Subject: New pole-mounted vacuum circuit breaker for overhead lines

We supply rural network operators and need an outdoor vacuum circuit breaker for 12 kV lines, to stand on a pole platform. We expect to build 600 a year. It is a middle-priced product: cost counts, but a failure means a truck and a climb.

Ratings are 630 A at 50 Hz, 20 kA breaking and carried for 4 s, and 50 kA peak making. It must withstand 42 kV for a minute and 75 kV impulse, and last 10,000 operations. Keep each pole to 120 µΩ between terminals. After a fault it must open, reclose and open again without a pause for recharging, and be ready for another closing within 15 s.

The control supply is 220 V DC, and our controller reads three 5 A phase currents. When that supply is dead, the breaker must still trip on a short circuit between phases. A lineman must also be able to close and open it from the ground with a hook stick, pulling no more than 250 N, and read its state.

The platform has M10 studs on 590 × 480 mm. Line terminals must lie 270 mm apart between phases and 300 mm between rows, within 5 mm at their tips. They take lugs up to 7 mm thick for M20, and a line may pull one sideways with 500 N. The earth lug is for M12.

Stay within 950 mm along the row of phases, 950 mm high and 170 kg. It stands in rain and dirty air: IP54, with at least 372 mm of creepage outside. We want no insulating oil or gas. For repair, all the working parts should come away in one lift, with the rest left bolted to the platform.

We have sheet-metal, welding, machining and assembly shops, and the usual switchgear suppliers for castings, forgings, mouldings, pressings, resin, ceramics, springs, heat treatment and coatings.

---

## What the line and the lineman ask

Two load cases size the breaker. Electrically, it is 20 kA for 4 s and a 75 kV impulse. Mechanically, it is closing three contacts against their springs, quickly, with no electricity available. A magnetic actuator fed from a capacitor would have fewer parts, but a dead supply leaves the lineman nothing to charge it with. A spring can be charged by motor or by lever, so I choose a spring mechanism.

## Laying the poles between the terminal rows

The terminal rows are 300 mm apart. An interrupter with its two supports fits that span, so each pole lies horizontally and its conductors drop straight into it.

Standing the same pole upright costs too much height. Bushing 300, air above live metal 125, pole 361, insulating rod 150 and rails 37 make 973 mm, already over 950 without a shaft or a floor.

With no insulating oil or gas, the inside is plain air. Each pole is 96 mm wide over its live metal. With 125 mm of bare air all round, three poles need 2 × 221 + 96 + 2 × 125 = 788 mm of tank. The mechanism adds 211 mm, which gives 999 mm. I therefore hang each pole in its own trough of sheet moulding compound, 3 mm thick. The poles come to a 175 mm pitch, with 79 mm and two walls between phases, and the tank shrinks to 564 mm.

The terminals still need 270 mm. The outer bushings lean 10°, which brings their tips to 218 + 296 × sin 10° = 269 mm from the middle. The outer poles still hang plumb, because the beds that grip their rods are milled at a slant.

## One lid that carries everything

A mechanism on the tank's end wall would have to be uncoupled from the poles before any repair. Instead, bushings, poles, main shaft and mechanism box all hang on the lid. With the leads off and 22 nuts undone, they lift out by two eyes, each rated for 230 kg. The tank stays on its rails.

The tank's walls are 304 sheet, 2.5 mm thick, with pressed ribs. Steel rings at the bolts stop the 4 mm lid gasket at 3 mm, and the lid's lips shed rain past it.

## Getting 630 A through

The bushing rods are Ø22 copper: 630 / 380 = 1.7 A/mm², and 630 / 245 = 2.6 in their M20 ends. The foil link to the moving stem is 40 × 6 mm, or 2.6 A/mm². The two rods take about 2 × 0.0175 × 0.494 / 380 = 45 µΩ of the 120. I estimate 105 µΩ for a whole pole, with the joints assumed. At the full 120 µΩ, three poles lose 3 × 630² × 120 µΩ = 143 W, which leaves through the rods and the tank walls.

The contacts are slotted copper-chromium, with a 10 mm gap and 4 mm of spring travel after touching. About 3 mm of that is for wear.

## Energy for closing and opening

Each contact spring rises from 1,400 to 2,100 N over its 4 mm, so three take 3 × 1,750 × 0.004 = 21 J. The opening spring takes about 500 N × 0.030 m = 15 J. The closing spring stores (650 + 1,820) / 2 × 0.050 = 62 J, or 1.7 times the sum.

A cam lifts a roller on the main shaft. Three ribbed epoxy rods pull bell cranks, which press the contacts shut. When closed, each rod leans and pulls 64 mm from its crank's pivot, so it carries 2,100 × 34 / 64 = 1,116 N. At 40 mm from the shaft's axis, three rods ask 134 N·m, and the opening spring adds 27: about 160 N·m together. The shaft is 42CrMo4, Ø30 in the lid and Ø25 in the box. At an 8 mm cross hole in the thinner end, torsion is 160,000 / (π × 25³/16 − 8 × 25²/6) = 72 MPa.

The motor gives 10 N·m through a 4:1 gear, against the 33 N·m that the spring asks. It turns the crank 190° at 45°/s, in 4.2 s. This happens straight after closing, so a closed breaker already holds the energy for its next closing. An interlock bars that closing until the breaker has opened.

By hand, a 326 mm lever works a ratchet. At the bottom of its stroke a vertical pull has only 326 × cos 46° = 226 mm of leverage. Spring and lever return then ask (33 + 3) / 0.226 = 159 N, before friction.

## Tripping without a supply

Ring transformers on the outlet bushings give the controller its 5 A. In phases A and C, the same current passes through a release coil. Every fault between phases passes through A or C, so two coils suffice for those. I estimate that they trip from about five times the transformers' rated 600 A. These two, the trip coil and the opening ring turn the same half shaft, which frees the trip latch.

## How 600 a year shapes the pieces

Most sheet parts are laser-cut and folded, which needs no tools of their own. One rib die serves all four tank walls, 2,400 pressings a year. The pole supports are gravity die-cast brass: two castings, milled with upright or slanted beds, give six pieces. Troughs are hot-pressed with 1° of draft. Bushing cores, posts and pull rods are epoxy cast on metal inserts, so their joints are made on metal and not on resin.

The closing cam, the latches and the pawls are nitrided 42CrMo4. The interrupters' ceramic, copper and steel are brazed shut in a vacuum furnace.

Gearmotor, bearings, oil buffer, switches, control socket, seals and fasteners are bought.

## Order of assembly

Weld the tank and the lid, then bore the lid's bearing seats in line. Cast the resin parts, braze the interrupters and build three poles on the bench. Fit the main shaft, bushings and transformers in the lid, then clamp on the poles and couple their rods. Build the mechanism outward from its back plate and wire it. Set gap and contact travel, lower the lid onto the tank, and close the box.

## Check against the brief

Two changes asked for below, to the dead-supply trip and to the mechanism box, are still missing from the model that follows; both hold up its release.

**Sizes and interfaces.** Length is 851 mm and height 821 mm, of 950 each: both met. Mass is specified at 151 kg of 170, from a piece-by-piece estimate: met. The rails have Ø15 holes on 590 × 480: met. The M20 studs take 7 mm lugs: met. Their tips are drawn at 269 by 300 mm, but 0.9° of error in a welded seat uses up the 5 mm, so the welding jig must hold it closer. The M12 earth bolt is there: met.

**Operation.** Recharging takes 4.2 s of the 15: met. The open–close–open sequence is met by design. Hand charging asks 159 N before friction, but 36 / (0.326 × cos 61°) = 228 N if the stick slants 15° outward: not shown to stay under 250 N. Friction has to be measured, and the lever's stroke may have to lie higher. The closing and opening rings should ask about 30 N each: to be tested. Pointers show contact and spring state; reading them from the ground is to be tested. Motor, closing coil and trip coil run on 220 V DC, and three 5 A currents reach the controller: met. Tripping with a dead supply is to be tested on strong faults and missed on weak ones: a distant short circuit below about 5 × 600 = 3,000 A needs the controller. A timed relay, powered by all three transformers and set just above the load, must replace the two release coils and turn the half shaft by a low-energy release of its own. The weakest fault that still powers both, the transformers' burden and the relay's place in the box have to be worked out, and it adds two bought parts.

**Electrical.** Creepage is about 410 mm of the 372 asked: met. Temperature rise at 630 A, making, breaking and short-time current, pole resistance and both withstand voltages are to be tested. In 4 s, 20 kA heats the foil link by about 180 K even from cold; the sum from full load is still to be done, and may ask for more foils. The 75 kV impulse is the least certain, as it relies on the trough walls, where the field has to be worked out first.

**Strength and life.** The 500 N line pull gives at most 500 × 252 / 1,045 = 121 MPa in the rod, even without help from the resin. The whole bushing is to be pull-tested. The 10,000 operations are to be tested, above all the spring hooks; the closing spring's, at 810 MPa, need a fatigue sum beforehand.

**Protection.** The tank's IP54 is to be tested. The mechanism box misses it: it only sheds rain, and has slots in its floor for the pull rings. Longer pull rods must leave through rubber bellows instead, with rings fitted after the floor. The box's joints and the lever spindle's and half shaft's bushes in its back need seals, and its floor a drain breather; what the bellows add to the pull has to be tested. A 20 W heater works against condensation there.

**Service.** One lift removes all the working parts: met, with a shorter sling leg on the mechanism's side, as the lid is heavier there. There is no insulating oil or gas: met; only the sealed buffer holds a little oil. Cost: not costed.

**Weak spots, all still open.** The mechanism isn't mechanically trip-free: tripped while closing, the contacts touch before they part. The buyer has yet to say whether that will do. The prop under the roller must snap home within milliseconds, and could miss if it bounces more than I assume; its return has to be timed against the cam's dwell. An earth fault on phase B alone, or one below about 3,000 A on A or C, needs the controller and its supply. That I can't leave, as a fallen line could stay live: the transformer-powered relay must measure earth current too, down to a limit still to be worked out. The closing spring clears the crank and the cover's rivets by only 1.7 mm; its whip has to be measured, and the room round it widened if it touches.

design.py (build123d, millimetres) builds the pieces and their assembly, and ends with product, the parts list, where each made piece names the folder of its shop programs. Its other words: bodies: what moves as one, the first standing still; joins: how the copies of a body hold; joints: a tree, each at 0 in the pose drawn; stops: copies that meet at the end of a range; loops: pins that close a linkage; couples: gears, screws, belts and cables; followers: pushed along until they touch; springs: their two ends; order: each copy with the way it comes from, and how far; show: about six seconds of the product at work; stands: false if it is held, hung or bolted down; mounted: what a wall, door or bench holds; yearly: how many are made in a year; spec: the ratings, loads, sizes and flows of such a product; drives: what moves each axis; tools: tool points with their payload; harnesses: wires and cables with their ends, holds and runs, cut to length; fills: oil, gas, sand, potting or vacuum in a vessel, not drawn. Part 1 of 7:

FILE: design.py
"""Outdoor pole-mounted vacuum circuit breaker: 12 kV, 630 A, 20 kA, dry common tank, motor and hand charged spring mechanism."""
from math import acos, asin, atan2, cos, degrees, dist, hypot, pi, radians, sin, sqrt, tan

from build123d import *


def polar(radius, angle, centre=(0, 0)):
    return centre[0] + radius * cos(radians(angle)), centre[1] + radius * sin(radians(angle))


def heading(a, b):
    return degrees(atan2(b[1] - a[1], b[0] - a[0]))


def swung(point, angle):
    return polar(hypot(*point), heading((0, 0), point) + angle)


def seen_from(origin, point):
    return point[0] - origin[0], point[1] - origin[1]


def hooked(outside, wire, span, *seats):
    """Outside, wire and fitted length of a spring whose hooks lie round two seats with centres a span apart."""
    return outside, wire, span + sum(seats) / 2 + wire


RATED_KV = 12

# ---------------------------------------------------------------- standard parts
CLEAR = {3: 3.4, 4: 4.5, 5: 5.5, 6: 6.6, 8: 9, 10: 11, 12: 13.5, 20: 21}  # ISO 273 clearance holes
PITCH = {3: 0.5, 4: 0.7, 5: 0.8, 6: 1, 8: 1.25, 10: 1.5, 12: 1.75, 20: 2.5}
TAP_DRILL = {3: 2.5, 4: 3.3, 5: 4.2, 6: 5, 8: 6.8, 10: 8.5, 12: 10.2}
PORT, PORT_PITCH, DRILL_POINT = 20, 1.5, 140  # M20 x 1.5 of gland, breather and buffer
FLATS = {4: 7, 5: 8, 6: 10, 8: 13, 10: 16, 12: 18, 20: 30}
HEX_HEAD = {6: 4, 8: 5.3, 10: 6.4, 12: 7.5}
CAP_HEAD = {5: (8.5, 4), 8: (13, 6)}  # diameter, key
BUTTON_HEAD = {8: (14, 4.4, 5), 10: (17.5, 5.5, 6)}  # diameter, height, key
DOME_NUT = (8, 15.2, 20, 12)  # DIN 1587 M10: height of the hexagon, dome, height overall, depth of thread
WELD_COLLAR, WELD_COLLAR_H = {6: 7, 8: 9}, 2.5  # at the root of an ISO 13918 RD stud
STUD_CLEAR = {m: d + 1 for m, d in WELD_COLLAR.items()}
PAN_HEAD = {3: (5.6, 2.4), 4: (8, 3.1), 5: (9.5, 3.7)}
NUT_H = {4: 3.2, 6: 5.2, 8: 6.8, 10: 8.4, 20: 18}
INSERT_NUT_H = {6: 7, 8: 9.2, 20: 24}
THIN_NUT_H = {10: 5, 20: 10}
WASHER = {6: (6.4, 12), 8: (8.4, 16), 10: (10.5, 20), 12: (13, 24), 20: (21, 37)}
WASHER_T = {6: 1.6, 8: 1.6, 10: 2, 12: 2.5, 20: 3}
CONICAL = {8: (8.4, 18), 12: (13, 29)}  # DIN 6796 spring washers
CONICAL_T = {8: 2, 12: 3}
SPRING_WASHER = {3: (3.1, 6.2), 4: (4.1, 7.6), 5: (5.1, 9.2), 6: (6.1, 11.8), 8: (8.1, 14.8), 10: (10.2, 18.1), 12: (12.2, 21.1), 20: (20.2, 33.6)}  # DIN 127 B
SPRING_WASHER_T = {3: 0.8, 4: 0.9, 5: 1.2, 6: 1.6, 8: 2, 10: 2.2, 12: 2.5, 20: 4}
SAFETY_WASHER, SAFETY_WASHER_T = (10.5, 16), 1.5
CLINCH_NUT, CLINCH_HOLE, CLINCH_SHANK = (7.9, 2), 5.4, 0.9  # self-clinching nut M4
E_CLIP = {5: (11, 0.7), 8: (16, 1), 9: (18.5, 1.1)}  # DIN 6799 by groove: outside, thickness
CIRCLIP_GROOVE, CIRCLIP_D, CIRCLIP_T = 28.6, 36, 1.5  # DIN 471 for a 30 shaft
BORE_CLIP = {47: (49.5, 1.75), 55: (58, 2)}  # DIN 472 by bore: groove, thickness
SHAFT_D, BEARING_D, BEARING_W = 25, 47, 12  # ball bearing 6005
MAIN_D, DRIVE_BEARING_D, DRIVE_BEARING_W = 30, 55, 13  # ball bearing 6006
NEEDLE_BORE, NEEDLE_D, NEEDLE_W = 12, 16, 10  # drawn cup needle bearing HK1210
RIVET_HOLE, RIVET_GRIP = 3.1, 2
PIN_D, RUN, PRESS, END_PLAY = 10, 0.06, 0.04, 0.2  # pivots; off or on the shaft for a running and a press fit
TIGHT_SEAT, SLIDING_SEAT = -PRESS / 2, PRESS / 2  # play of a bearing's ring: in an N7 bore; in a G7 bore or on a g6 journal
CAST_DRAFT, CAST_FILLET, MOULD_DRAFT, BRAZE_PLAY = 2, 2, 0.5, 0.1
SLIP, FIXTURE_HOLE = 0.1, 5.5  # play on hexagons and flats; holes that hold a piece while its outline is milled
EDGE_BREAK = 0.3  # dressed onto the sheet's cut edges where a hand meets them

# ---------------------------------------------------------------- tank
TANK_L, TANK_W, TANK_H, TANK_T = 564, 480, 364, 2.5
FLOOR_T, FLOOR_LIP = 3, 4
RAIL_H, RAIL_W, RAIL_T, RAIL_L = 37, 37, 3, 510
TANK_Z = RAIL_H + FLOOR_T
RIM_Z = TANK_Z + TANK_H
MOUNT_X, MOUNT_Y, MOUNT_HOLE = 590, 480, 15
RAIL_X = 278  # the rails' heels
GUSSET_L, GUSSET_H, GUSSET_TIP, GUSSET_Y = 93, 28, 10, 241
RIB_W, RIB_H, RIB_ROOT = 17, 5, 3
RIB_FRAME, RIB_REACH = (76, 54), (196, 145)
FLANGE_L, FLANGE_W, FLANGE_T = 632, 554, 4
GASKET_SHEET, GASKET_T, GASKET_STOP = 4, 3, (STUD_CLEAR[8], 16)  # as cut, as squeezed, and the rings that set the squeeze
BOLT_PITCH, BOLT_COUNT, STUD_PITCH, STUD_COUNT = 101, 7, 104, 4
BOLT_X, BOLT_Y = BOLT_PITCH * (BOLT_COUNT - 1) / 2, STUD_PITCH * (STUD_COUNT + 1) / 2
LUG_X, LUG_W, LUG_H, LUG_REACH, LUG_T = 246, 34, 32, 35, 4
NAMEPLATE, HOLDER, HOLDER_H, LABEL_T, RIVET_IN = (124, 72), (130, 84), 9, 0.5, 5
EARTH_X, EARTH_Z, EARTH_D, EARTH_L = 231, 106, 24, 26
TAG_W, TAG_H, TAG_T = 16, 21, 1.5
TROUGH_PITCH, TROUGH_L, TROUGH_W, TROUGH_H, TROUGH_T, TROUGH_DRAFT = 175, 436, 172, 368, 3, 1  # one round each pole, about 30 from its live metal
TROUGH_EARS, TROUGH_STUDS, TROUGH_MOUTH = (110, 473), 458, 441  # it hangs by two ears in the mouth of the tank flange
TROUGH_RELIEF, TROUGH_RELIEF_L = 10, 380  # its long walls end under the opening spring and the buffer

# ---------------------------------------------------------------- lid
LID_L, LID_W, LID_T, LIP_W, LIP_H = 640, 484, 3, 566, 13
LID_WINDOW, LID_WINDOW_R = (TANK_L - 2 * TANK_T, TANK_W - 2 * TANK_T), 3
BEAD_L, BEAD_W, BEAD_H = 70, 8, 2  # flat tops of the beads between the lid's bolts
LID_Z = RIM_Z + FLANGE_T + GASKET_T + LID_T
EAVE_Z, VALLEY_Z, VALLEY_X, RIDGE_X = 504.5, 521, 103, 116
LEAN, SEAT_X, ROW_Y = 10, 218, 150
SEAT_W, SEAT_H, SEAT_R, SEAT_EDGE, SEAT_BORE, SEAT_BOLTS = 118, 12, 14, 5, 60, 86
EYE_X, EYE_D, EYE_WIRE, EYE_BOSS_D, EYE_BOSS_H, EYE_BOSS_UP = 207, 44, 7, 22, 30, 2
EYE_THREAD, EYE_PAD_D, EYE_PAD_T = 18, 70, 4
HOUSING_D, HOUSING_BORE, HOUSING_H, LID_HOUSING_H, HOUSING_RIM, SEAL_W = 58, 40, 14, 22, 5, 7
DRIVE_HOUSING_D, PILOT_D, PILOT_BORE, CAM_SPIGOT = 63, 52, 42, 48  # the drive housing's pilot passes the lid's end, is welded outside, and centres the back plate
VENT_X, VENT_Z, VENT_D, VENT_L = -60, 475, 40, 12
BREATHER_D, BREATHER_H, BREATHER_THREAD = 44, 11, 10
BREATHER_BORE, BREATHER_LID, BREATHER_VENT, BREATHER_VENTS = 12, 2, 4, 6


def slope_z(x):
    return EAVE_Z + (LID_L / 2 - abs(x)) * tan(radians(LEAN))


# ---------------------------------------------------------------- bushings: heights from the lid
COLLAR_W, COLLAR_T, COLLAR_H, COLLAR_D, COLLAR_FLARE = 106, 12, 22, 54, 76
COLLAR_BORE, COLLAR_KEYS, COLLAR_KEY = 42, 4, 8
O_RING, O_GROOVE = (69, 5.3), (7, 4)  # ISO 3601 face seal: bore and cord, width and depth
O_GROOVE_D = O_RING[0] + 2 * O_RING[1]  # the ring lies against the outer wall
FOOT_Z = SEAT_H + COLLAR_H
FOOT_D, FOOT_H, TRUNK_D, TRUNK_TOP = 56, 11, 46, 244
SHED_Z, SHED_PITCH, SHED_D, SHED_RIM, SHED_SLOPE = 76, 40, (93, 114, 93, 114), 2, 12
CORE_D, CORE_FOOT, TAIL_D, TAIL_TIP, TAIL_L, TAIL_TAPER = 39, 49, 54, 36, 222, 110  # epoxy core
ROD_D, STUD_Z, ROD_TOP, TERMINAL = 22, TRUNK_TOP + 1, 296, 20  # M20 terminal stud
ROD_WAIST, ROD_WAIST_L, ROD_WAISTS = 20, 6, (10 - TAIL_L, TRUNK_TOP - 14)  # grooves that anchor the rod in the resin
CAP_Z, CAP_H, CAP_RIM, CAP_BASE, CAP_TOP, CAP_T = 232, 59, 73, 70, 44, 2.4
NUB_D, NUB_H, KEYHOLE_D, KEYHOLE_Z, KEYHOLE_SLOT = 25, 9, 16, 35, 6
CT_D, CT_BORE, CT_H, CT_WALL, CT_BUILD = 116, 58, 56, 4, 4  # 600/5 A ring transformer
CT_TURNS, CT_WIRE, CT_AMPS = 120, 1.8, 5
CT_STUDS, CT_EAR, CT_EAR_T, CT_UNWOUND, CT_LEADS, CT_LEAD_D, CT_TURN = 136, 20, 20, 8, 4, 10, 45

# ---------------------------------------------------------------- poles: y along the interrupter, z from its axis
POLE_DEPTH, GAP, WIPE = 330, 10, 4  # the wipe covers the contacts' wear and 0.5 that the main shaft gives
SUPPORT_T, SUPPORT_WEB, SUPPORT_RIM, PAD_D, SPINE_W, POST_X, POST_Z = 20, 10, 5.5, 21, 28, 32, 51
LIVE_EDGE = 3  # radius on the edges of live metal
CLAMP_W, CLAMP_H, CLAMP_R, CLAMP_T, CLAMP_Z, CLAMP_SCREWS, CLAMP_GAP = 64, 34, 10, 18, 81, 36, 1
CLAMP_END_R = 15
ROD_END = CLAMP_Z - CLAMP_H / 2 - POLE_DEPTH
FIXED_Y = -ROW_Y - CLAMP_GAP  # inner faces of the two supports
MOVING_Y = ROW_Y - CLAMP_GAP - SUPPORT_T
STEM_D, BOSS_D, BOSS_H, NECK_D, SPIGOT_D, SPIGOT_H = 24, 44, 8, 28, 14, 3
STEM_THREAD, KEYWAY_DEPTH, STEM_WELL_D, STEM_WELL_H = 27, 2.5, 30, 11
ENVELOPE_D, ENVELOPE_BORE, ENVELOPE_L = 88, 76, 64
CUP_D, CUP_H, CUP_T = 83, 12, 1
SHIELD_D, SHIELD_MOUTH, SHIELD_HOLE, SHIELD_L, SHIELD_T, SHIELD_COLLAR = 70, 65, 54, 84, 1, 5.5
SHIELD_BEAD, SHIELD_BEAD_L = 73, 9
END_SHIELD_D, END_SHIELD_HOLE, END_SHIELD_H = 64, 44, 17
CONTACT_D, CONTACT_T, CONTACT_Y, CONTACT_SLOTS, CONTACT_SLOT, CONTACT_WEAR = 50, 8, -76, 4, 3, 3
CONTACT_DISH = [(0, 1), (10, 1), (12, 0)]  # the faces meet in a ring
BELLOWS_D, BELLOWS_BORE, BELLOWS_L, HOOD_D, HOOD_H, HOOD_SEAT = 42, 30, 45, 49, 22, 31
BELLOWS_FREE, BELLOWS_FOLDS, BELLOWS_PLY = 53, 16, 0.15
GUIDE_D, GUIDE_T, GUIDE_PILOT, GUIDE_FLATS, GUIDE_IN, GUIDE_KEY = 50, 3, 31, 28.5, 20, 5
GUIDE_RELIEF, GUIDE_FILLET, GUIDE_CORE = (2, 0.8), 0.6, (4, 1.4)  # width and depth of its reliefs; the slot that cores its key
BRACKET_T, STEM_END, BOTTLE_PLAY = 8, 60, 2  # the bottle hangs on its fixed stem, and its guide slides in the bracket
ENVELOPE_Y = FIXED_Y + BOSS_H + CUP_H
BOTTLE_END = ENVELOPE_Y + 2 * ENVELOPE_L + SHIELD_T + CUP_H
HOOD_Y = BOTTLE_END - CUP_T - BELLOWS_L - SHIELD_T
STEM_Y = CONTACT_Y + GAP + CONTACT_T
BRACKET_Y = BOTTLE_END + GUIDE_T + BOTTLE_PLAY
POST_D, TIE_D, INSERT_D, INSERT_L, INSERT_THREAD, INSERT_OUT = 24, 16, 15, 26, 21, 2
TIE_STUD, TIE_THREAD = BRACKET_T + 16, 21
STEM_CLAMP_T, STEM_CLAMP_TOP, STEM_CLAMP_EAR, STEM_CLAMP_EDGE, STEM_SLIT, STEM_SCREW_X, STEM_SCREW_THREAD = 22, 18, 32, 2, 2, 20, 16
LINK_W, LINK_T, LINK_FOIL, LINK_Z, LINK_PAD, LINK_SCREWS = 40, 6, 0.1, -38, 26, 20  # 240 mm2 of copper foil
SPRING_SEAT_L, PUSH_IN, PUSH_THREAD, PUSH_END, PUSH_BORE, PUSH_FLATS = 10, 16, 20, 173, 10.2, (7, 4)  # flats: across, long
PUSH_THREADS = (-PUSH_IN, 9), (PUSH_END - STEM_END - 23, PUSH_END - STEM_END)
CONTACT_SPRING, CONTACT_COILS, CONTACT_FREE = (34, 6.5, 54), 5, 62  # outside, wire, fitted: 1400 N at touch, 2100 N closed; its ends are ground
CRANK_Y, CRANK_Z = MOVING_Y + SUPPORT_T / 2, 34
CRANK_T, CRANK_GAP, CRANK_LONG, CRANK_RISE, CRANK_BOLT_HOLE = 5, 18, 82.5, 5, 10.1
CRANK_PIVOT_L, CRANK_PIVOT_SEAT, PIVOT_BOSS, PIVOT_BOSS_L, WINDOW_W = 86, 16, 17, 94, 36
TRUNNION_Y, TRUNNION_L, TRUNNION_D, TRUNNION_W = CRANK_Y + (GAP + WIPE) / 2, 24, 29, 17
SLOT_WAY = 2 * degrees(atan2(TRUNNION_Y - CRANK_Y, CRANK_Z)) - 90  # the bell crank's slot stands square to the push rod when the breaker is closed
SPRING_SEAT_Y = STEM_END + SPRING_SEAT_L + CONTACT_SPRING[2]
PULL_D, PULL_L, PULL_RIB, PULL_RIBS, PULL_RIB_PITCH = 26, 150, 42, 5, 22
BALL_D, BALL_W, ROD_END_D, ROD_END_W, ROD_END_L = 19, 14, 28, 10.5, 48  # ISO 12240-4 rod end, size 10

# ---------------------------------------------------------------- mechanism box
# Places in it are (u, z), u = -y, as seen from its face; w runs outward from the back plate's rear.
BOX_X, BOX_U, BOX_W, BOX_DEPTH, BOX_Z, BOX_H, COVER_T = -332, -18, 476, 183, 252, 307.5, 1.5
ROOF_OUT, ROOF_SIDE, ROOF_LIP = 16, 3.5, 9
ROOF_STUD_U, ROOF_STUD_W, ROOF_RELIEF = (-198, 162), 16, 45
SPINDLE_SEAL = 9  # its bore, which the pointer's spindle stretches
FOAM_RING = (28, 40, 17)  # drawn free; lid and box squeeze it to 12 round the cable tube
PLATE_T, PLATE_FLANGE, FRONT_W = 4, 24, 96
FACE_W = FRONT_W + PLATE_T
COVER_SCREW_W, COVER_SCREW_Z = 12, (265, 535)
CLIP_U, CLIP_W, CLIP_H = (-208, -18, 172), 19, 20
FLOOR_SCREW_W = 16
POINTER_L, POINTER_T, POINTER_W, SPINDLE_FLATS, SPINDLE_THREAD = 70, 2, 188, 8, 10
SPINDLE_HOLE = 14  # for a rubber seal
POSITION_PLATE, POSITION_AT = (155, 96), (-66, 404)
STATE_PLATE, CHARGED_AT, DISCHARGED_AT = (125, 44), (18, 503), (85, 445)
SOCKET_U, SOCKET_W, SOCKET_D, SOCKET_FLANGE, SOCKET_SCREWS = -195, 130, 28, 40, 31
SOCKET_RINGS = ((8.5, 10), (3.5, 4))  # radius and number of its pins
LEVER, LEVER_L, LEVER_B, LEVER_T, LEVER_W = (122, 522), 326, 28, 6, -9
LEVER_DOWN, LEVER_SWING, SPINDLE_D, SPINDLE_PIN = -46, 58, 16, 6
LEVER_BOSS, LEVER_TIP, LEVER_HEEL, LEVER_HEEL_TIP, LEVER_STOP_D = LEVER_B + 4, LEVER_B - 4, 62, 20, 20  # heel and stop lie behind the lid's end
RING_R, RING_WIRE = 25, 6
RING_ROD, RING_STEM, RING_THREAD = 8, 5, 20

# Frame
STANDOFFS, STANDOFF_D = [(-218, 430), (-170, 484), (40, 430), (40, 484)], 25
PILLARS, PILLAR_D, PILLAR_SPIGOT, PILLAR_THREAD = [(-140, 530), (198, 520), (-148, 352)], 20, 14, 20
FRONT_PLATE = (-164, 253, 212, 545)
CABLE_TUBE, CABLE_TUBE_D, CABLE_TUBE_W, GLAND_H, GLAND_BORE, GLAND_THREAD = (-222, 470), 26, 8, 24, 11, 11

# Main shaft
MAIN, MAIN_SWING, OVERTRAVEL, MAIN_END = (-68, 470), 40, 1, 41.5
ARM_R, ARM_T, ARM_BOSS, ARM_TIP, CROSS_PIN = 44, 16, 45, 24, 8
ARM_OPEN, DROP_ARM_OPEN, BALL_X, OPENING_X, BUFFER_X = -27, -110, TROUGH_PITCH, -52, 92
OPENING_SPRING, OPENING_COILS, OPENING_FREE, OPENING_LOOP, OPENING_OUT = (35, 4.5, 145), 15, 109, 16, 20  # it holds the contacts open against the vacuum and the bellows
OPENING_HOOK, LUG_EYE, LUG_TIP = (PIN_D + OPENING_SPRING[1]) / 2, 7, 10
BUFFER_STROKE, BUFFER_L, BUFFER_HEAD, BUFFER_SOCKET_D, BUFFER_SOCKET_L, BUFFER_THREAD = 12, 70, 8, 26, 95, 36
ROLLER_ARM, ROLLER_OPEN, ROLLER_D, ROLLER_PIN = 70, -60, 28, 12
FORK_W, FORK_T, FORK_GAP, HUB_W, HUB_L, HUB_D = 41, 6, 23, 31, 55, 40

# Cam shaft: it turns clockwise, and angles are counted from rest
CAM, CAM_HEX, HEX_CORNER, HEX_TURN = (-50, 376), 27, 0.5, 30
FLAG_DROP, CHARGED, RISE_START, RISE_END, DWELL_END, CHARGING_SPEED = 183, 190, 200, 330, 344, 45
CAM_W, CAM_T, SPACER_D, SPACER_BORE = 59, 10, 38, 31.5
RATCHET_W, RATCHET_T, RATCHET_R, RATCHET_ROOT, RATCHET_TEETH, RATCHET_BLANK = 29, 10, 38, 32, 23, range(13, 17)
TOOTH = 360 / RATCHET_TEETH
CARRIER_W, CARRIER_T, CARRIER_R, CARRIER_DOWN, CARRIER_BUSH = 20, 8, 50, -80, 28
PAWL_LEAD, PAWL_TAIL = 35, 16
HOLDING_ANGLE, HOLDING_LIFT = CARRIER_DOWN - 6 * TOOTH + 3, 2.5
CHARGE_LINK_W, CHARGE_LINK_T, CHARGE_LINK_POST = 13.5, 6, 70
MODULE, GEAR_TEETH, PINION_TEETH, BACKLASH, GEAR_W, GEAR_T, MOTOR_ANGLE = 1.5, 88, 22, 0.12, 80, 12, 150
MOTOR = polar(MODULE * (GEAR_TEETH + PINION_TEETH) / 2, MOTOR_ANGLE, CAM)
MOTOR_SHAFT, MOTOR_SCREWS, PINION_W, PINION_HUB, PINION_T, PINION_PIN = 12, 26, 70, 8, 16, 4
MOTOR_WINDOW = MODULE * (PINION_TEETH + 2) + 1  # the motor comes out with its pinion on
GEAR_HOLE, GEAR_HOLES = 22, [polar(42, 60 * k) for k in range(6)]
FLAG_CAM_W, FLAG_CAM_T, FLAG_CAM_LOW = 111, 5, 28
DISC_W, DISC_T, DISC_R, NOSE_R, DISC_FLATS = 116, 10, 38, 48, 19
WEB_T, WEB_BOSS, WEB_TIP, CRANK_COLLAR_D, CAM_THREAD = 20, 35, 25, 32, 20  # the crank's web is twice as thick as its disc
CRANK_PIN_HEAD = (18, 3)
THROW, CRANK_PIN_D, SLEEVE_D, SLEEVE_L, ANCHOR_D, ANCHOR_BODY, ANCHOR_THREAD, HOOK_GROOVE = 25, 14, 23, 12, 16, 28, 34, 1.5
ANCHOR_ANGLE, ANCHOR_REACH, CLOSING_W = -20, 258, 153
ANCHOR = polar(ANCHOR_REACH, ANCHOR_ANGLE, CAM)
CLOSING_SPRING = hooked(50, 7.5, ANCHOR_REACH - THROW, SLEEVE_D - 2 * HOOK_GROOVE, ANCHOR_D - 2 * HOOK_GROOVE)
CLOSING_COILS, CLOSING_FREE, CLOSING_HOOK = 18, 229, (SLEEVE_D + CLOSING_SPRING[1]) / 2 - HOOK_GROOVE  # 650 N at rest, 1820 N charged, 62 J
CLOSING_LOOP, CLOSING_NECK = 28, 58  # 810 MPa in the hooks; the long neck passes over the crank

# Latches, releases and flag
HOOK, HOOK_W, HOOK_T, HOOK_SWING, HOOK_BOSS, HOOK_PIN, HOOK_PIN_END = (18, 502), 48, 8, 7, 32, 16, 12
TAIL_PLAY, TAIL_DEPTH = 1, 9.5  # under the half shaft at rest; degrees of the tail's end
PROP_ANGLE, PROP_L, PROP_HEEL, PROP_FLANK, PROP_LEAD, PROP_SWING, PROP_LUG = 84, 38, 14, 6, 2, 34, (21, -39)  # the roller's load passes PROP_LEAD beside its pivot
PROP_PIN, PROP_PIN_HEAD = 6, (18, 1.5)
BUMPER, BUMPER_D, BUMPER_BORE, BUMPER_W, BUMPER_POST, BUMPER_SEAT = (80, 396), 32, 10, 16, 12, 11
TRIP, TRIP_D, TRIP_RELIEF, TRIP_NOTCH = (133, 410), 16, 0.4, (HOOK_W - 7, HOOK_W + HOOK_T + 2)
PADDLE_T, PADDLE_L, PADDLE_SEAT, PADDLE_EYE, PADDLE_TONGUES = 3, 45, 4, 16, [(14, 36), (62, 90)]
RELEASE_ARM, TRIP_SWING, TRIP_STROKE = 36, 20, 13
TRIP_END, PADDLE_STOP_ARM = 22, 40  # a pin stops the flung paddle before the half shaft's far edge turns into the latch's way
LATCH, LATCH_B, LATCH_HEEL, LATCH_SWING, CLOSE_STROKE, CATCH_ANGLE = (-88, 307), 12, 19, 10, 8.5, -64
CATCH_R, CATCH_D, CATCH_PIN, CATCH_GAP, CATCH_CHEEK = 44.5, 12, 4, 5, 10  # the latch's roller meets the crank's nose at this radius
INTERLOCK_W, INTERLOCK_T, INTERLOCK_STRUT, INTERLOCK_TIP, INTERLOCK_SWING, INTERLOCK_PLAY = 144, 4, 40, 20, 13, 0.6
INTERLOCK_PIN, INTERLOCK_PIN_L = (LATCH[0] - 40, LATCH[1] + LATCH_HEEL + LATCH_B / 2), 35
FINGER_OPEN, FINGER_ARM, FINGER_L, FINGER_SEAT, STUB_DEPTH = -115, 30, 45, 18, 20
STAND_OUT = 21  # of pull rods and coils from their plate
ROD_GUIDE_H, ROD_GUIDE_B, ROD_GUIDE_T, ROD_GUIDE_SCREWS, ROD_GUIDE_PLAY = 36, 34, 3, 20, 0.3
CLOSE_RING_Z, CLOSE_GUIDE_Z, TRIP_RING_Z, TRIP_GUIDE_Z = 220, 253, 244, 330
ROCKER, ROCKER_T, ROCKER_ARM, ROCKER_REST, ROCKER_HEEL, ROCKER_NOSE, ROCKER_SWING = (8, 404), 4, 112.5, 39, 34, 85, 11
FLAG, FLAG_W, FLAG_FINGER, FLAG_TAIL, FLAG_SWING, FLAG_BOSS_D, FLAG_BOSS_L = (102, 495), 116, 28, 11, 61, 18, 30
AUX, AUX_ARM, AUX_OPEN, AUX_B, AUX_SCREWS = (-170, 410), 45, 100, 44, 56
LIMIT, LIMIT_SIZE, LIMIT_SCREWS = (46, ROCKER[1] - ROCKER_HEEL), (42, 24, 20), 25
AUX_TERMINALS, AUX_TERMINALS_W, LIMIT_TERMINALS, TERMINAL_PITCH = 8, 43, 6, 6
SMALL_LINK_T, SHOULDER_D, SHOULDER_L = 3, 7, 4
POST_PIN, POST_WAIST, POST_NECK, STOP_D, STUD_D, STUD_FOOT = 5, 2.8, 2, 6, 16, (30, 5)
RETURN_SPAN, LEVER_SPAN = 45, 155
RETURN_SPRING, RETURN_COILS, RETURN_FREE = hooked(7, 0.8, RETURN_SPAN, POST_WAIST, POST_WAIST), 24, 32
ROD_SPRING, ROD_COILS, ROD_FREE = (10, 0.8, 24), 8, 34
LEVER_SPRING, LEVER_COILS, LEVER_FREE, LEVER_LOOP = hooked(14, 1.6, LEVER_SPAN, POST_WAIST, POST_WAIST), 34, 81, 7
THIMBLE_D, THIMBLE_BORE, THIMBLE_HEAD, THIMBLE_PIN = 14, 10.5, 6, 2

# Solenoids: z along the plunger, from the shelf's underside
YOKE_W, YOKE_H, YOKE_B, YOKE_T = 40, 50, 24, 3  # a length of rectangular tube
COIL_L, COIL_PITCH, COIL_THREAD, COIL_FINE, COIL_FLATS, COIL_NUT_H, POLE_HEAD, SHELF_T = 62, 28, 16, 1, 19, 4, 3, 3
ARMATURE_D, ARMATURE_L, ARMATURE_PLAY, CUP_FLOOR, CUP_KEY = 12, 29, 0.2, 2, 8
CONE_D, CONE_H, CONE_ANGLE, POCKET_D, POCKET_Z = 11, 4, 60, 6, 4  # the pocket's floor seats the spring and stops the plunger
PLUNGER_D, PLUNGER_TIP, PLUNGER_OUT, PLUNGER_IN, PLUNGER_GUIDE, RESIDUAL_GAP = 4, 3, 7, 8, 3.2, 0.2
BOBBIN_D, BOBBIN_L, BOBBIN_T, WINDING_D, LEAD_HOLE, LEAD_BORE, LEAD_PITCH = 27.4, YOKE_H - 2 * YOKE_T - END_PLAY, 1.3, 27, 12, 8, 3.2
ARMATURE_Z = CUP_FLOOR - COIL_L + ARMATURE_L  # its shoulder, at rest
PLUNGER_SPRING, PLUNGER_COILS, PLUNGER_FREE = (5.4, 0.4, POCKET_Z - ARMATURE_Z - CONE_H), 20, 40  # 0.9 to 2.3 N; plunger and pocket guide it
RELEASE_SPRING, RELEASE_COILS, RELEASE_FREE = (5.7, 0.5, PLUNGER_SPRING[2]), 26, 55  # 4.2 N hold an overcurrent armature down; the rated current draws it with 2.5 N at its crest
SHUNT_TURNS, SHUNT_WIRE, SHUNT_AMPS, SHUNT_PULSE = 3800, 0.224, 2, 0.05  # 220 V until the auxiliary switch breaks it, in seconds
SERIES_TURNS, SERIES_WIRE = 175, 1.12  # carries a transformer's 5 A, and trips at about five times that without any supply; the controller trips below it

# Control board and heater
CONTROL_VOLTS = 220
BOARD, BOARD_SIZE, BOARD_T, BOARD_SCREWS, BOARD_SPACER, SPACER_FLATS, SPACER_THREAD = (151, 408), (116, 84), 1.6, (106, 74), 10, 5.5, 6
HEATER, HEATER_SIZE, HEATER_FOOT, HEATER_BODY, HEATER_FINS, HEATER_SCREWS, HEATER_WATTS = (20, 272), (60, 28, 24), 2, 9, 8, 72, 20

# Wiring
STRIP, STRIP_SIZE, STRIP_WAYS, STRIP_PITCH, STRIP_ROWS, STRIP_SEAT, STRIP_SCREWS = (-202, 312), (89, 22, 17), 8, 8.5, 12, 10, 80  # its screws lie beside the front plate
BOX_EARTH, LOCK_WASHER_T, RING_TERMINAL_T = (-234, 268), 0.9, 0.8
BOND_HOLES, FLOOR_BOND, COVER_BOND = [(-154, 268), (-155, 392)], (-235, 165), (380, 150)  # in the front plate; (u, w) on the floor; (z, w) on the cover's side
GROMMET, GROMMET_HOLE, GROMMET_BORE = (52, 318), 18, 12
MOUNT_B, MOUNT_H = 19, 6
REAR_MOUNTS, FRONT_MOUNTS = [(-60, 272), (45, 272), (-208, 372), (-78, 293), (62, 293)], [(-152, 326), (112, 316), (80, 380)]
LID_MOUNTS, LID_MOUNT_Z = (110, -10, -150, -230), 470

# Points that follow from these
ARM_PIN = polar(ARM_R, ARM_OPEN, MAIN)
DROP_PIN = polar(ARM_R, DROP_ARM_OPEN, MAIN)
CRANK_EYE = polar(CRANK_LONG, 180 - CRANK_RISE)
DRIVE_PAWL = polar(CARRIER_R, CARRIER_DOWN, CAM)
HOLDING_PAWL = polar(CARRIER_R, HOLDING_ANGLE, CAM)
LEVER_PIN = polar(CARRIER_R, CARRIER_DOWN, LEVER)
LEVER_EYE = polar(LEVER_L, LEVER_DOWN, LEVER)
PROP = polar(PROP_LEAD, PROP_ANGLE - 90, polar(-PROP_L - ROLLER_D / 2 - 0.05, PROP_ANGLE, polar(ROLLER_ARM, ROLLER_OPEN + MAIN_SWING, MAIN)))
ROCKER_PIN = polar(ROCKER_ARM, ROCKER_REST, ROCKER)
FLAG_REST = heading(FLAG, ROCKER_PIN)
TAIL_PIN, AUX_PIN = polar(AUX_ARM, AUX_OPEN, MAIN), polar(AUX_ARM, AUX_OPEN, AUX)
CLOSE_ROD_U, CLOSE_COIL_U = LATCH[0] + RELEASE_ARM, LATCH[0] - RELEASE_ARM
CATCH = polar(CATCH_D / 2 + 0.05, CATCH_ANGLE - 90, polar(CATCH_R, CATCH_ANGLE, CAM))
TRIP_ROD_U, TRIP_COIL_U = TRIP[0] - RELEASE_ARM, TRIP[0] + RELEASE_ARM
INTERLOCK = polar(INTERLOCK_STRUT, heading(LATCH, INTERLOCK_PIN) - 90, INTERLOCK_PIN)  # its pivot lies in the pin's way
STRUT_FREE = heading(INTERLOCK, INTERLOCK_PIN) + INTERLOCK_SWING


def nut_seat(pivot, face, angle, stroke):
    """Height at rest of a pull rod's nut, which draws down to this angle an arm whose upper face lies so far above the pivot."""
    return round(pivot[1] - (RELEASE_ARM - 5) * tan(radians(angle)) + face / cos(radians(angle)) + stroke + 0.1, 1)


def coil_seat(pivot, face, angle, stroke):
    """Height of a coil's shoulder, whose plunger lifts to this angle an arm whose lower face lies so far above the pivot."""
    return round(pivot[1] + RELEASE_ARM * tan(radians(angle)) + (face - PLUNGER_TIP / 2) / cos(radians(angle)) - stroke - PLUNGER_OUT - 0.1, 1)


CLOSE_NUT_Z, CLOSE_COIL_Z = nut_seat(LATCH, LATCH_B / 2, LATCH_SWING, CLOSE_STROKE), coil_seat(LATCH, LATCH_HEEL, LATCH_SWING, CLOSE_STROKE)
TRIP_NUT_Z, TRIP_COIL_Z = nut_seat(TRIP, -PADDLE_SEAT, TRIP_SWING / 2, TRIP_STROKE), coil_seat(TRIP, -PADDLE_SEAT - PADDLE_T, TRIP_SWING / 2, TRIP_STROKE)


def spring_posts(pivot, arm, angle, way, span=RETURN_SPAN):
    """The post on a lever, and the one toward which its spring draws it."""
    return polar(arm, angle, pivot), polar(span, way, polar(arm, angle, pivot))


DRIVE_POSTS = spring_posts(DRIVE_PAWL, PAWL_TAIL, CARRIER_DOWN, CARRIER_DOWN - 110)
HOLDING_POSTS = spring_posts(HOLDING_PAWL, PAWL_TAIL, HOLDING_ANGLE + HOLDING_LIFT, HOLDING_ANGLE - 110)
HOOK_POSTS = spring_posts(HOOK, 45, -44, -124)
PROP_POSTS = spring_posts(PROP, PROP_LUG[0], PROP_ANGLE + PROP_LUG[1], 75)
TRIP_POSTS = spring_posts(polar(0.9 - PADDLE_SEAT - PADDLE_T, 90 - TRIP_SWING / 2, TRIP), -PADDLE_EYE, -TRIP_SWING / 2, 90 - TRIP_SWING / 2)
LATCH_POSTS = spring_posts(LATCH, 20, 130, -84)
ROCKER_POSTS = spring_posts(ROCKER, 45, ROCKER_REST, ROCKER_REST + 95)
FLAG_POSTS = spring_posts(FLAG, FLAG_TAIL, FLAG_REST + 180, FLAG_REST + 65)
INTERLOCK_POSTS = spring_posts(INTERLOCK, 19, STRUT_FREE + 9, 150)
LEVER_POSTS = spring_posts(DRIVE_PAWL, CHARGE_LINK_POST, heading(CAM, LEVER), 60, LEVER_SPAN)
LEVER_ARM_B = 26
LEVER_TAPER, HEEL_TAPER = (degrees(asin((LEVER_BOSS - tip) / 2 / long)) for tip, long in ((LEVER_TIP, LEVER_L), (LEVER_HEEL_TIP, LEVER_HEEL)))
STOP_ON_EDGE = (LEVER_HEEL - 4, -(LEVER_BOSS + LEVER_STOP_D) / 2)  # along the lever's lower edge, and under it
LEVER_STOP = polar(hypot(*STOP_ON_EDGE), LEVER_DOWN + LEVER_TAPER + heading((0, 0), STOP_ON_EDGE), LEVER)
HEEL_ANGLE = LEVER_TAPER + HEEL_TAPER + 2 * heading((0, 0), STOP_ON_EDGE) - LEVER_SWING
CRANK_BOSS, CRANK_TIP = 52, 26
CRANK_EDGE = ROLLER_OPEN + MAIN_END + degrees(acos((CRANK_BOSS - CRANK_TIP) / 2 / ROLLER_ARM))
CRANK_STOP = polar(45, CRANK_EDGE - 90, polar((CRANK_BOSS + PIN_D) / 2, CRANK_EDGE, MAIN))
LATCH_STOP = (LATCH[0] + 22, LATCH[1] + (LATCH_B + STOP_D) / 2)
TRIP_STOP = polar(PADDLE_SEAT + PADDLE_T + STOP_D / 2, -90 - TRIP_SWING / 2, polar(17, -TRIP_SWING / 2, TRIP))
PADDLE_STOP = polar(PADDLE_SEAT - STOP_D / 2, TRIP_END - TRIP_SWING / 2 - 90, polar(PADDLE_STOP_ARM, TRIP_END - TRIP_SWING / 2, TRIP))
MOTOR_HOLES = [polar(MOTOR_SCREWS, MOTOR_ANGLE + a, MOTOR) for a in (0, 120, 240)]
GUIDE_HOLES = [(u + s * ROD_GUIDE_SCREWS / 2, z + ROD_GUIDE_H / 2) for u, z in ((CLOSE_ROD_U, CLOSE_GUIDE_Z), (TRIP_ROD_U, TRIP_GUIDE_Z)) for s in (-1, 1)]
SHELF_B, SHELF_FOOT, SHELF_SCREWS = 30, 40, (16, 32)
CLOSE_SHELF_HOLES = [(CLOSE_COIL_U, CLOSE_COIL_Z - d) for d in SHELF_SCREWS]
TRIP_SHELF_HOLES = [(TRIP_COIL_U, TRIP_COIL_Z - d) for d in SHELF_SCREWS]
AUX_HOLES = [(AUX[0] + s * AUX_SCREWS / 2, AUX[1]) for s in (-1, 1)]
LIMIT_HOLES = [(LIMIT[0] + s * LIMIT_SCREWS / 2, LIMIT[1] + 7) for s in (-1, 1)]
STRIP_HOLES = [(STRIP[0] + s * STRIP_SCREWS / 2, STRIP[1]) for s in (-1, 1)]
BOARD_HOLES = [(BOARD[0] + a * BOARD_SCREWS[0] / 2, BOARD[1] + b * BOARD_SCREWS[1] / 2) for b in (-1, 1) for a in (-1, 1)]
HEATER_HOLES = [(HEATER[0] + s * HEATER_SCREWS / 2, HEATER[1]) for s in (-1, 1)]
LID_BOLTS = [(k * BOLT_PITCH - BOLT_X, s * BOLT_Y) for s in (-1, 1) for k in range(BOLT_COUNT)]
LID_BEADS = [(x + BOLT_PITCH / 2, y) for x, y in LID_BOLTS if x < BOLT_X]
LID_STUDS = [(s * BOLT_X, (k + 1) * STUD_PITCH - BOLT_Y) for s in (-1, 1) for k in range(STUD_COUNT)]
O = (0, 0)
ON_BASE = (Align.CENTER, Align.CENTER, Align.MIN)


def corners(wide, high):
    return [(a * wide / 2, b * high / 2) for b in (-1, 1) for a in (-1, 1)]


def rivet_holes(size, centre=O):
    return [(centre[0] + x, centre[1] + y) for x, y in corners(size[0] - 2 * RIVET_IN, size[1] - 2 * RIVET_IN)]


FACE_RIVETS = rivet_holes(POSITION_PLATE, POSITION_AT) + rivet_holes(STATE_PLATE, CHARGED_AT) + rivet_holes(STATE_PLATE, DISCHARGED_AT)
POST_HOLES = corners(2 * POST_X, 2 * POST_Z)


# ================================================================ sketches
def outline(points, plane=Plane.XY):
    """A polygon through (x, y) or (x, y, corner radius)."""
    with BuildSketch(plane) as sketch:
        Polygon(*[p[:2] for p in points], align=None)
        for x, y, radius in (p for p in points if len(p) == 3):
            fillet(sketch.vertices().sort_by_distance((x, y, 0))[0], radius)
    return sketch.sketch


def half_section(points):
    """(radius, z) points of a round piece."""
    return outline(points, Plane.XZ)


def stepped(start, *steps, bore=0, edge=0.5, mouth=0):
    """Half section of a turned piece: each step is (diameter, z where it ends); both ends are chamfered by edge, the bore's by mouth."""
    points = []
    for d, end in steps:
        points += [(d / 2, points[-1][1] if points else start), (d / 2, end)]
    (r0, z0), (r1, z1), r = points[0], points[-1], bore / 2
    inside = [(r + mouth, z1), (r, z1 - mouth), (r, z0 + mouth), (r + mouth, z0)] if mouth else [(r, z1), (r, z0)]
    return half_section([(r0 - edge, z0), (r0, z0 + edge), *points[1:-1], (r1, z1 - edge), (r1 - edge, z1), *inside])

def groove(d, z, wide, inside=False):
    """Half section of a groove whose floor has the diameter d."""
    mouth = 0 if inside else d
    return half_section([(d / 2, z), (mouth, z), (mouth, z + wide), (d / 2, z + wide)])


def drilled_depth(m, thread_depth):
    return thread_depth + 3 * PITCH[m]


def blind_thread(m, depth, z=0, way=-1):
    """Half section of a tapped hole, from its mouth at z to the drill's point."""
    core, deep = TAP_DRILL[m] / 2, drilled_depth(m, depth)
    points = [O, (m / 2, 0), (m / 2, depth), (core, depth), (core, deep), (0, deep + core / tan(radians(DRILL_POINT / 2)))]
    return half_section([(r, z + way * h) for r, h in points])


def lean(height, angle=CAST_DRAFT):
    """What a drafted wall gives way over its height."""
    return height * tan(radians(angle))


def mirrored(half):
    """The points of an outline's right half, followed by those of its left."""
    return half + [(-x, *rest) for x, *rest in half[::-1]]


def folded(points, thick, plane=Plane.XY, radius=None):
    """Section of a bent sheet: the points run along one face, and the metal lies to their left."""
    radius = radius or thick
    ways = [heading(a, b) for a, b in zip(points, points[1:])]
    near, far = [points[0]], [polar(thick, ways[0] + 90, points[0])]
    for point, before, after in zip(points[1:], ways, ways[1:]):
        bend = (after - before + 180) % 360 - 180
        near.append((*point, radius + thick * (bend > 0)))
        far.append((*polar(thick / cos(radians(bend / 2)), before + 90 + bend / 2, point), radius + thick * (bend < 0)))
    return outline([*near, points[-1], polar(thick, ways[-1] + 90, points[-1]), *far[::-1]], plane)


def notches(face):
    """The corners at which an outline's edges don't run on smoothly."""
    def ways(vertex):
        return [edge % end for edge in face.edges() for end in (0, 1) if (edge @ end - Vector(vertex)).length < 1e-4]

    return [vertex for vertex in face.vertices() if Vector.cross(*ways(vertex)).length > 0.01]


def rims(plate):
    """The outer edges of both its faces."""
    return [edge for face in plate.faces().filter_by(Plane.XY) for edge in face.outer_wire().edges()]


def cut_rims(sheet, thick):
    """The same for a folded sheet: the edges in which the cut round its blank meets its two sides."""
    cuts = sheet.faces().filter_by(lambda face: any(abs(edge.length - thick) < 1e-4 for edge in face.outer_wire().edges()))
    return ShapeList(edge for face in sheet.faces() - cuts for edge in face.outer_wire().edges() if edge in cuts.edges())


def root(part, z):
    """The smallest circle of a turned piece's shoulder."""
    return part.edges().filter_by(GeomType.CIRCLE).filter_by_position(Axis.Z, z - 0.01, z + 0.01).sort_by(SortBy.RADIUS)[0]


def discs(d, points=(O,), plane=Plane.XY):
    with BuildSketch(plane) as sketch:
        with Locations(*points):
            Circle(d / 2)
    return sketch.sketch


def annulus(d, bore):
    with BuildSketch() as sketch:
        Circle(d / 2)
        Circle(bore / 2, mode=Mode.SUBTRACT)
    return sketch.sketch


def hexagon(flats, turn=0, z=0):
    with BuildSketch(Plane.XY.offset(z)) as sketch:
        RegularPolygon(flats / 2, 6, major_radius=False, rotation=turn)
    return sketch.sketch


def double_d(d, flats, turn=0, z=0):
    with BuildSketch(Plane.XY.offset(z)) as sketch:
        Circle(d / 2)
        Rectangle(flats, 2 * d, rotation=turn, mode=Mode.INTERSECT)
    return sketch.sketch


def beside_flats(d, flats, turn=0, z=0):
    """What is milled off a round end to leave two flats."""
    with BuildSketch(Plane.XY.offset(z)) as sketch:
        Circle(d / 2 + 1)
        Rectangle(flats, 2 * d, rotation=turn, mode=Mode.SUBTRACT)
    return sketch.sketch


def arms(boss, *ends):
    """A lever: a boss at the origin and a tapered arm to each (point, diameter)."""
    with BuildSketch() as sketch:
        for point, d in ends:
            way, spread = heading(O, point), degrees(acos((boss - d) / 2 / hypot(*point)))
            with BuildLine():
                heel = CenterArc(O, boss / 2, way + spread, 360 - 2 * spread)
                tip = CenterArc(point, d / 2, way - spread, 2 * spread)
                Line(heel @ 1, tip @ 0)
                Line(tip @ 1, heel @ 0)
            make_face()
    return sketch.sketch


def bead(base, sink):
    """Section of a pressed rib on the sheet's face at z = base, for the face that lies sink under the outer one."""
    crown = (RIB_W**2 / 4 + RIB_H**2) / (2 * RIB_H)
    flank = degrees(acos(1 - RIB_H / (crown + RIB_ROOT)))
    toe = (crown + RIB_ROOT) * sin(radians(flank))
    with BuildSketch() as sketch:
        with BuildLine():
            CenterArc((0, base + RIB_H - crown + sink), crown - sink, 90 - flank, 2 * flank)
            for side in (-1, 1):
                CenterArc((side * toe, base + RIB_ROOT + sink), RIB_ROOT + sink, -90, -side * flank)
            Polyline((-toe, base), (-toe, base - 1), (toe, base - 1), (toe, base))
        make_face()
    return sketch.sketch


def gear_outline(teeth, z):
    """Involute spur teeth of 20 degrees, the first on +x."""
    pitch, pressure = MODULE * teeth / 2, radians(20)
    base, root, tip = pitch * cos(pressure), pitch - 1.25 * MODULE, pitch + MODULE
    start = max(base, root)

    def half(radius):
        roll = acos(base / radius)
        return degrees((pi * MODULE / 2 - BACKLASH) / (2 * pitch) + tan(pressure) - pressure - tan(roll) + roll)

    with BuildLine() as tooth:
        for side in (-1, 1):
            ThreePointArc(*[polar(r, side * half(r)) for r in (start, pitch, tip)])
            if root < start:
                Line(*[polar(r, side * half(start)) for r in (root, start)])
        CenterArc(O, tip, -half(tip), 2 * half(tip))
        CenterArc(O, root, half(start), 360 / teeth - 2 * half(start))
    with BuildSketch(Plane.XY.offset(z)) as sketch:
        make_face([edge.rotate(Axis.Z, 360 * k / teeth) for k in range(teeth) for edge in tooth.edges()])
    return sketch.sketch


# ================================================================ tank
def ribs(sink):
    """A frame and four diagonals, as they stand on the face that lies sink under a wall's outer one."""
    nodes, tips = corners(*(2 * v for v in RIB_FRAME)), corners(*(2 * v for v in RIB_REACH))
    runs = [(nodes[a], nodes[b]) for a, b in ((0, 1), (1, 3), (3, 2), (2, 0))] + list(zip(nodes, tips))
    section = bead(TANK_T - sink, sink)
    with BuildPart() as pattern:
        for a, b in runs:
            end = Plane(b, x_dir=polar(1, heading(a, b) + 90), z_dir=polar(1, heading(a, b)))
            extrude(end * section, -dist(a, b))
            if b in tips:
                with BuildSketch(end):
                    add(section)
                    split(bisect_by=Plane.YZ, keep=Keep.BOTTOM)
                revolve(axis=Axis(b, (0, 0, 1)), revolution_arc=180)
    return pattern.part


def ribbed_wall(length):
    """All four walls are pressed in one die."""
    with BuildPart() as wall:
        Box(length, TANK_H, TANK_T, align=ON_BASE)
        add(ribs(0))
        add(ribs(TANK_T), mode=Mode.SUBTRACT)
    return wall.part


def make_tank_side():
    with BuildPart() as side:
        add(ribbed_wall(TANK_L))
        chamfer([side.edges().group_by(Axis.X)[end].sort_by(Axis.Z)[-1] for end in (0, -1)], EDGE_BREAK)  # the tank's corners
    return side.part


def make_tank_end():
    return ribbed_wall(TANK_W - 2 * TANK_T)


def make_tank_floor(edge=EDGE_BREAK):
    with BuildPart() as floor:
        Box(TANK_L + FLOOR_LIP, TANK_W + 2 * FLOOR_LIP, FLOOR_T, align=ON_BASE)
        fillet(floor.edges().filter_by(Axis.Z), 3)
        if edge:
            chamfer(rims(floor.part), edge)
    return floor.part


def flange_frame(mouth, thick, hole):
    with BuildPart() as frame:
        with BuildSketch():
            RectangleRounded(FLANGE_L, FLANGE_W, 5)
            RectangleRounded(TANK_L - 2 * TANK_T, mouth, 3, mode=Mode.SUBTRACT)
        extrude(amount=thick)
        with Locations(*LID_BOLTS, *LID_STUDS):
            Hole(hole / 2)
    return frame.part


def make_tank_flange():
    return flange_frame(TROUGH_MOUTH, FLANGE_T, CLEAR[8])


def make_lid_gasket():
    """Drawn as cut; the flanges squeeze it down to the stop rings."""
    return flange_frame(TANK_W - 2 * TANK_T, GASKET_SHEET, GASKET_STOP[1] + 1)


def make_base_rail(edge=EDGE_BREAK):
    """Its holes are the mounting face: four of 15 on 590 x 480."""
    with BuildPart() as rail:
        extrude(folded([(0, RAIL_H), O, (RAIL_W, 0)], RAIL_T, Plane.XZ), RAIL_L / 2, both=True)
        fillet(rail.edges().filter_by(Axis.Z).group_by(Axis.X)[-1], 4)
        with Locations(*[(MOUNT_X / 2 - RAIL_X, s * MOUNT_Y / 2) for s in (-1, 1)]):
            Hole(MOUNT_HOLE / 2)
        if edge:
            chamfer(cut_rims(rail.part, RAIL_T), edge)
    return rail.part


def make_gusset():
    with BuildPart() as gusset:
        extrude(outline([O, (0, -GUSSET_H), (-GUSSET_L, -GUSSET_TIP, 2), (-GUSSET_L, 0)], Plane.XZ), RAIL_T / 2, both=True)
    return gusset.part


def make_sling_lug():
    with BuildPart() as lug:
        extrude(folded([O, (-LUG_REACH, 0), (-LUG_REACH, -LUG_H)], LUG_T, Plane.YZ), LUG_W / 2, both=True)
        fillet(lug.edges().filter_by(Axis.Y).group_by(Axis.Z)[0], 4)
    return lug.part


def make_nameplate_holder():
    half = HOLDER[1] / 2
    with BuildPart() as holder:
        extrude(folded([(half, 0), (half, HOLDER_H), (-half, HOLDER_H), (-half, 0)], COVER_T, Plane.YZ), HOLDER[0] / 2, both=True)
        with Locations(*rivet_holes(NAMEPLATE)):
            Hole(RIVET_HOLE / 2)
    return holder.part


def label(size):
    with BuildPart() as plate:
        with BuildSketch():
            RectangleRounded(*size, 2)
        extrude(amount=LABEL_T)
        with Locations(*rivet_holes(size)):
            Hole(RIVET_HOLE / 2)
    return plate.part


def make_nameplate():
    return label(NAMEPLATE)


def make_earth_boss():
    with BuildPart() as boss:
        revolve(stepped(0, (EARTH_D, EARTH_L), bore=12, edge=1))  # tapped M12
    return boss.part


def make_earth_tag():
    with BuildPart() as tag:
        with BuildSketch():
            Circle(EARTH_D / 2)
            SlotCenterPoint((0, TAG_H / 2), (0, TAG_H), TAG_W)
        extrude(amount=TAG_T)
        Hole(CLEAR[12] / 2)
    return tag.part


def trough_form(wall):
    """The room within a trough's outside, less this wall."""
    with BuildPart() as form:
        for z, less in ((wall, 2 * lean(TROUGH_H, TROUGH_DRAFT) + 2 * wall), (TROUGH_H, 2 * wall)):
            with BuildSketch(Plane.XY.offset(z)):
                Rectangle(TROUGH_W - less, TROUGH_L - less)
        loft(ruled=True)
        fillet(form.edges().filter_by_position(Axis.Z, 0, TROUGH_H - 1), 14 - wall)
    return form.part


def trough_relief(reach=TROUGH_W):
    half = TROUGH_RELIEF_L / 2
    with BuildPart() as relief:
        extrude(outline(mirrored([(half, TROUGH_H - TROUGH_RELIEF, 10), (half + TROUGH_RELIEF, TROUGH_H)]), Plane.YZ), reach, both=True)
    return relief.part


def make_phase_trough():
    """Insulates a pole from its neighbours and the tank; no metal passes its walls or floor"""
    under = TROUGH_H - TROUGH_T
    with BuildPart() as trough:
        add(trough_form(0))
        with BuildSketch(Plane.XY.offset(TROUGH_H)):
            RectangleRounded(*TROUGH_EARS, 8)
        extrude(amount=-TROUGH_T, taper=TROUGH_DRAFT)
        fillet([edge for edge in trough.edges().filter_by_position(Axis.Z, under - 0.1, under + 0.1) if abs(edge.center().Y) < TROUGH_L / 2], CAST_FILLET)
        add(trough_form(TROUGH_T), mode=Mode.SUBTRACT)
        add(trough_relief(), mode=Mode.SUBTRACT)
        with Locations((0, 0, TROUGH_H)), GridLocations(0, TROUGH_STUDS, 1, 2):
            Hole(STUD_CLEAR[6] / 2, TROUGH_T)
    return trough.part


# ================================================================ lid
def lid_line(foot):
    return mirrored([(LID_L / 2, foot - LID_Z), (LID_L / 2, EAVE_Z - LID_Z), (RIDGE_X, slope_z(RIDGE_X) - LID_Z), (VALLEY_X, VALLEY_Z - LID_Z)])


def on_lid(x, base=0):
    """A place on the lid's top, with z square to it."""
    if abs(x) < VALLEY_X:
        return Pos(x, 0, VALLEY_Z - base)
    return Pos(x, 0, slope_z(x) - base) * Rot(0, LEAN if x > 0 else -LEAN, 0)


def make_lid_top(edge=EDGE_BREAK):
    """One strip: the sloping seats, the level one, and both ends, whose skirts close the flange from lip to lip."""
    drive_end = Plane((-LID_L / 2, 0, -LID_Z), x_dir=(0, -1, 0), z_dir=(-1, 0, 0))
    with BuildPart() as top:
        extrude(folded(lid_line(LID_Z), LID_T, Plane.XZ), LID_W / 2 - LID_T, both=True)
        for x in (-LID_L / 2, LID_L / 2 - LID_T):
            extrude(outline(mirrored([(LIP_W / 2, -LIP_H), (LIP_W / 2, 0, 2 * LID_T)]), Plane.YZ.offset(x)), LID_T)
        with Locations(*[on_lid(x, LID_Z) * Pos(0, y) for x in (-SEAT_X, 0, SEAT_X) for y in (-ROW_Y, ROW_Y)]):
            Hole(SEAT_BORE / 2, 2 * LID_T)
        with Locations(*[on_lid(x, LID_Z) for x in (-EYE_X, EYE_X)]):
            Hole(EYE_BOSS_D / 2 + 0.1, 2 * LID_T)
        extrude(discs(PILOT_D + 0.2, [MAIN], drive_end), -LID_T, mode=Mode.SUBTRACT)
        extrude(discs(CABLE_TUBE_D + 0.2, [CABLE_TUBE], drive_end), -LID_T, mode=Mode.SUBTRACT)
        if edge:
            chamfer(cut_rims(top.part, LID_T).filter_by_position(Axis.Z, -LIP_H - 1, 1), edge)  # the skirts; its other edges lie in seams
    return top.part
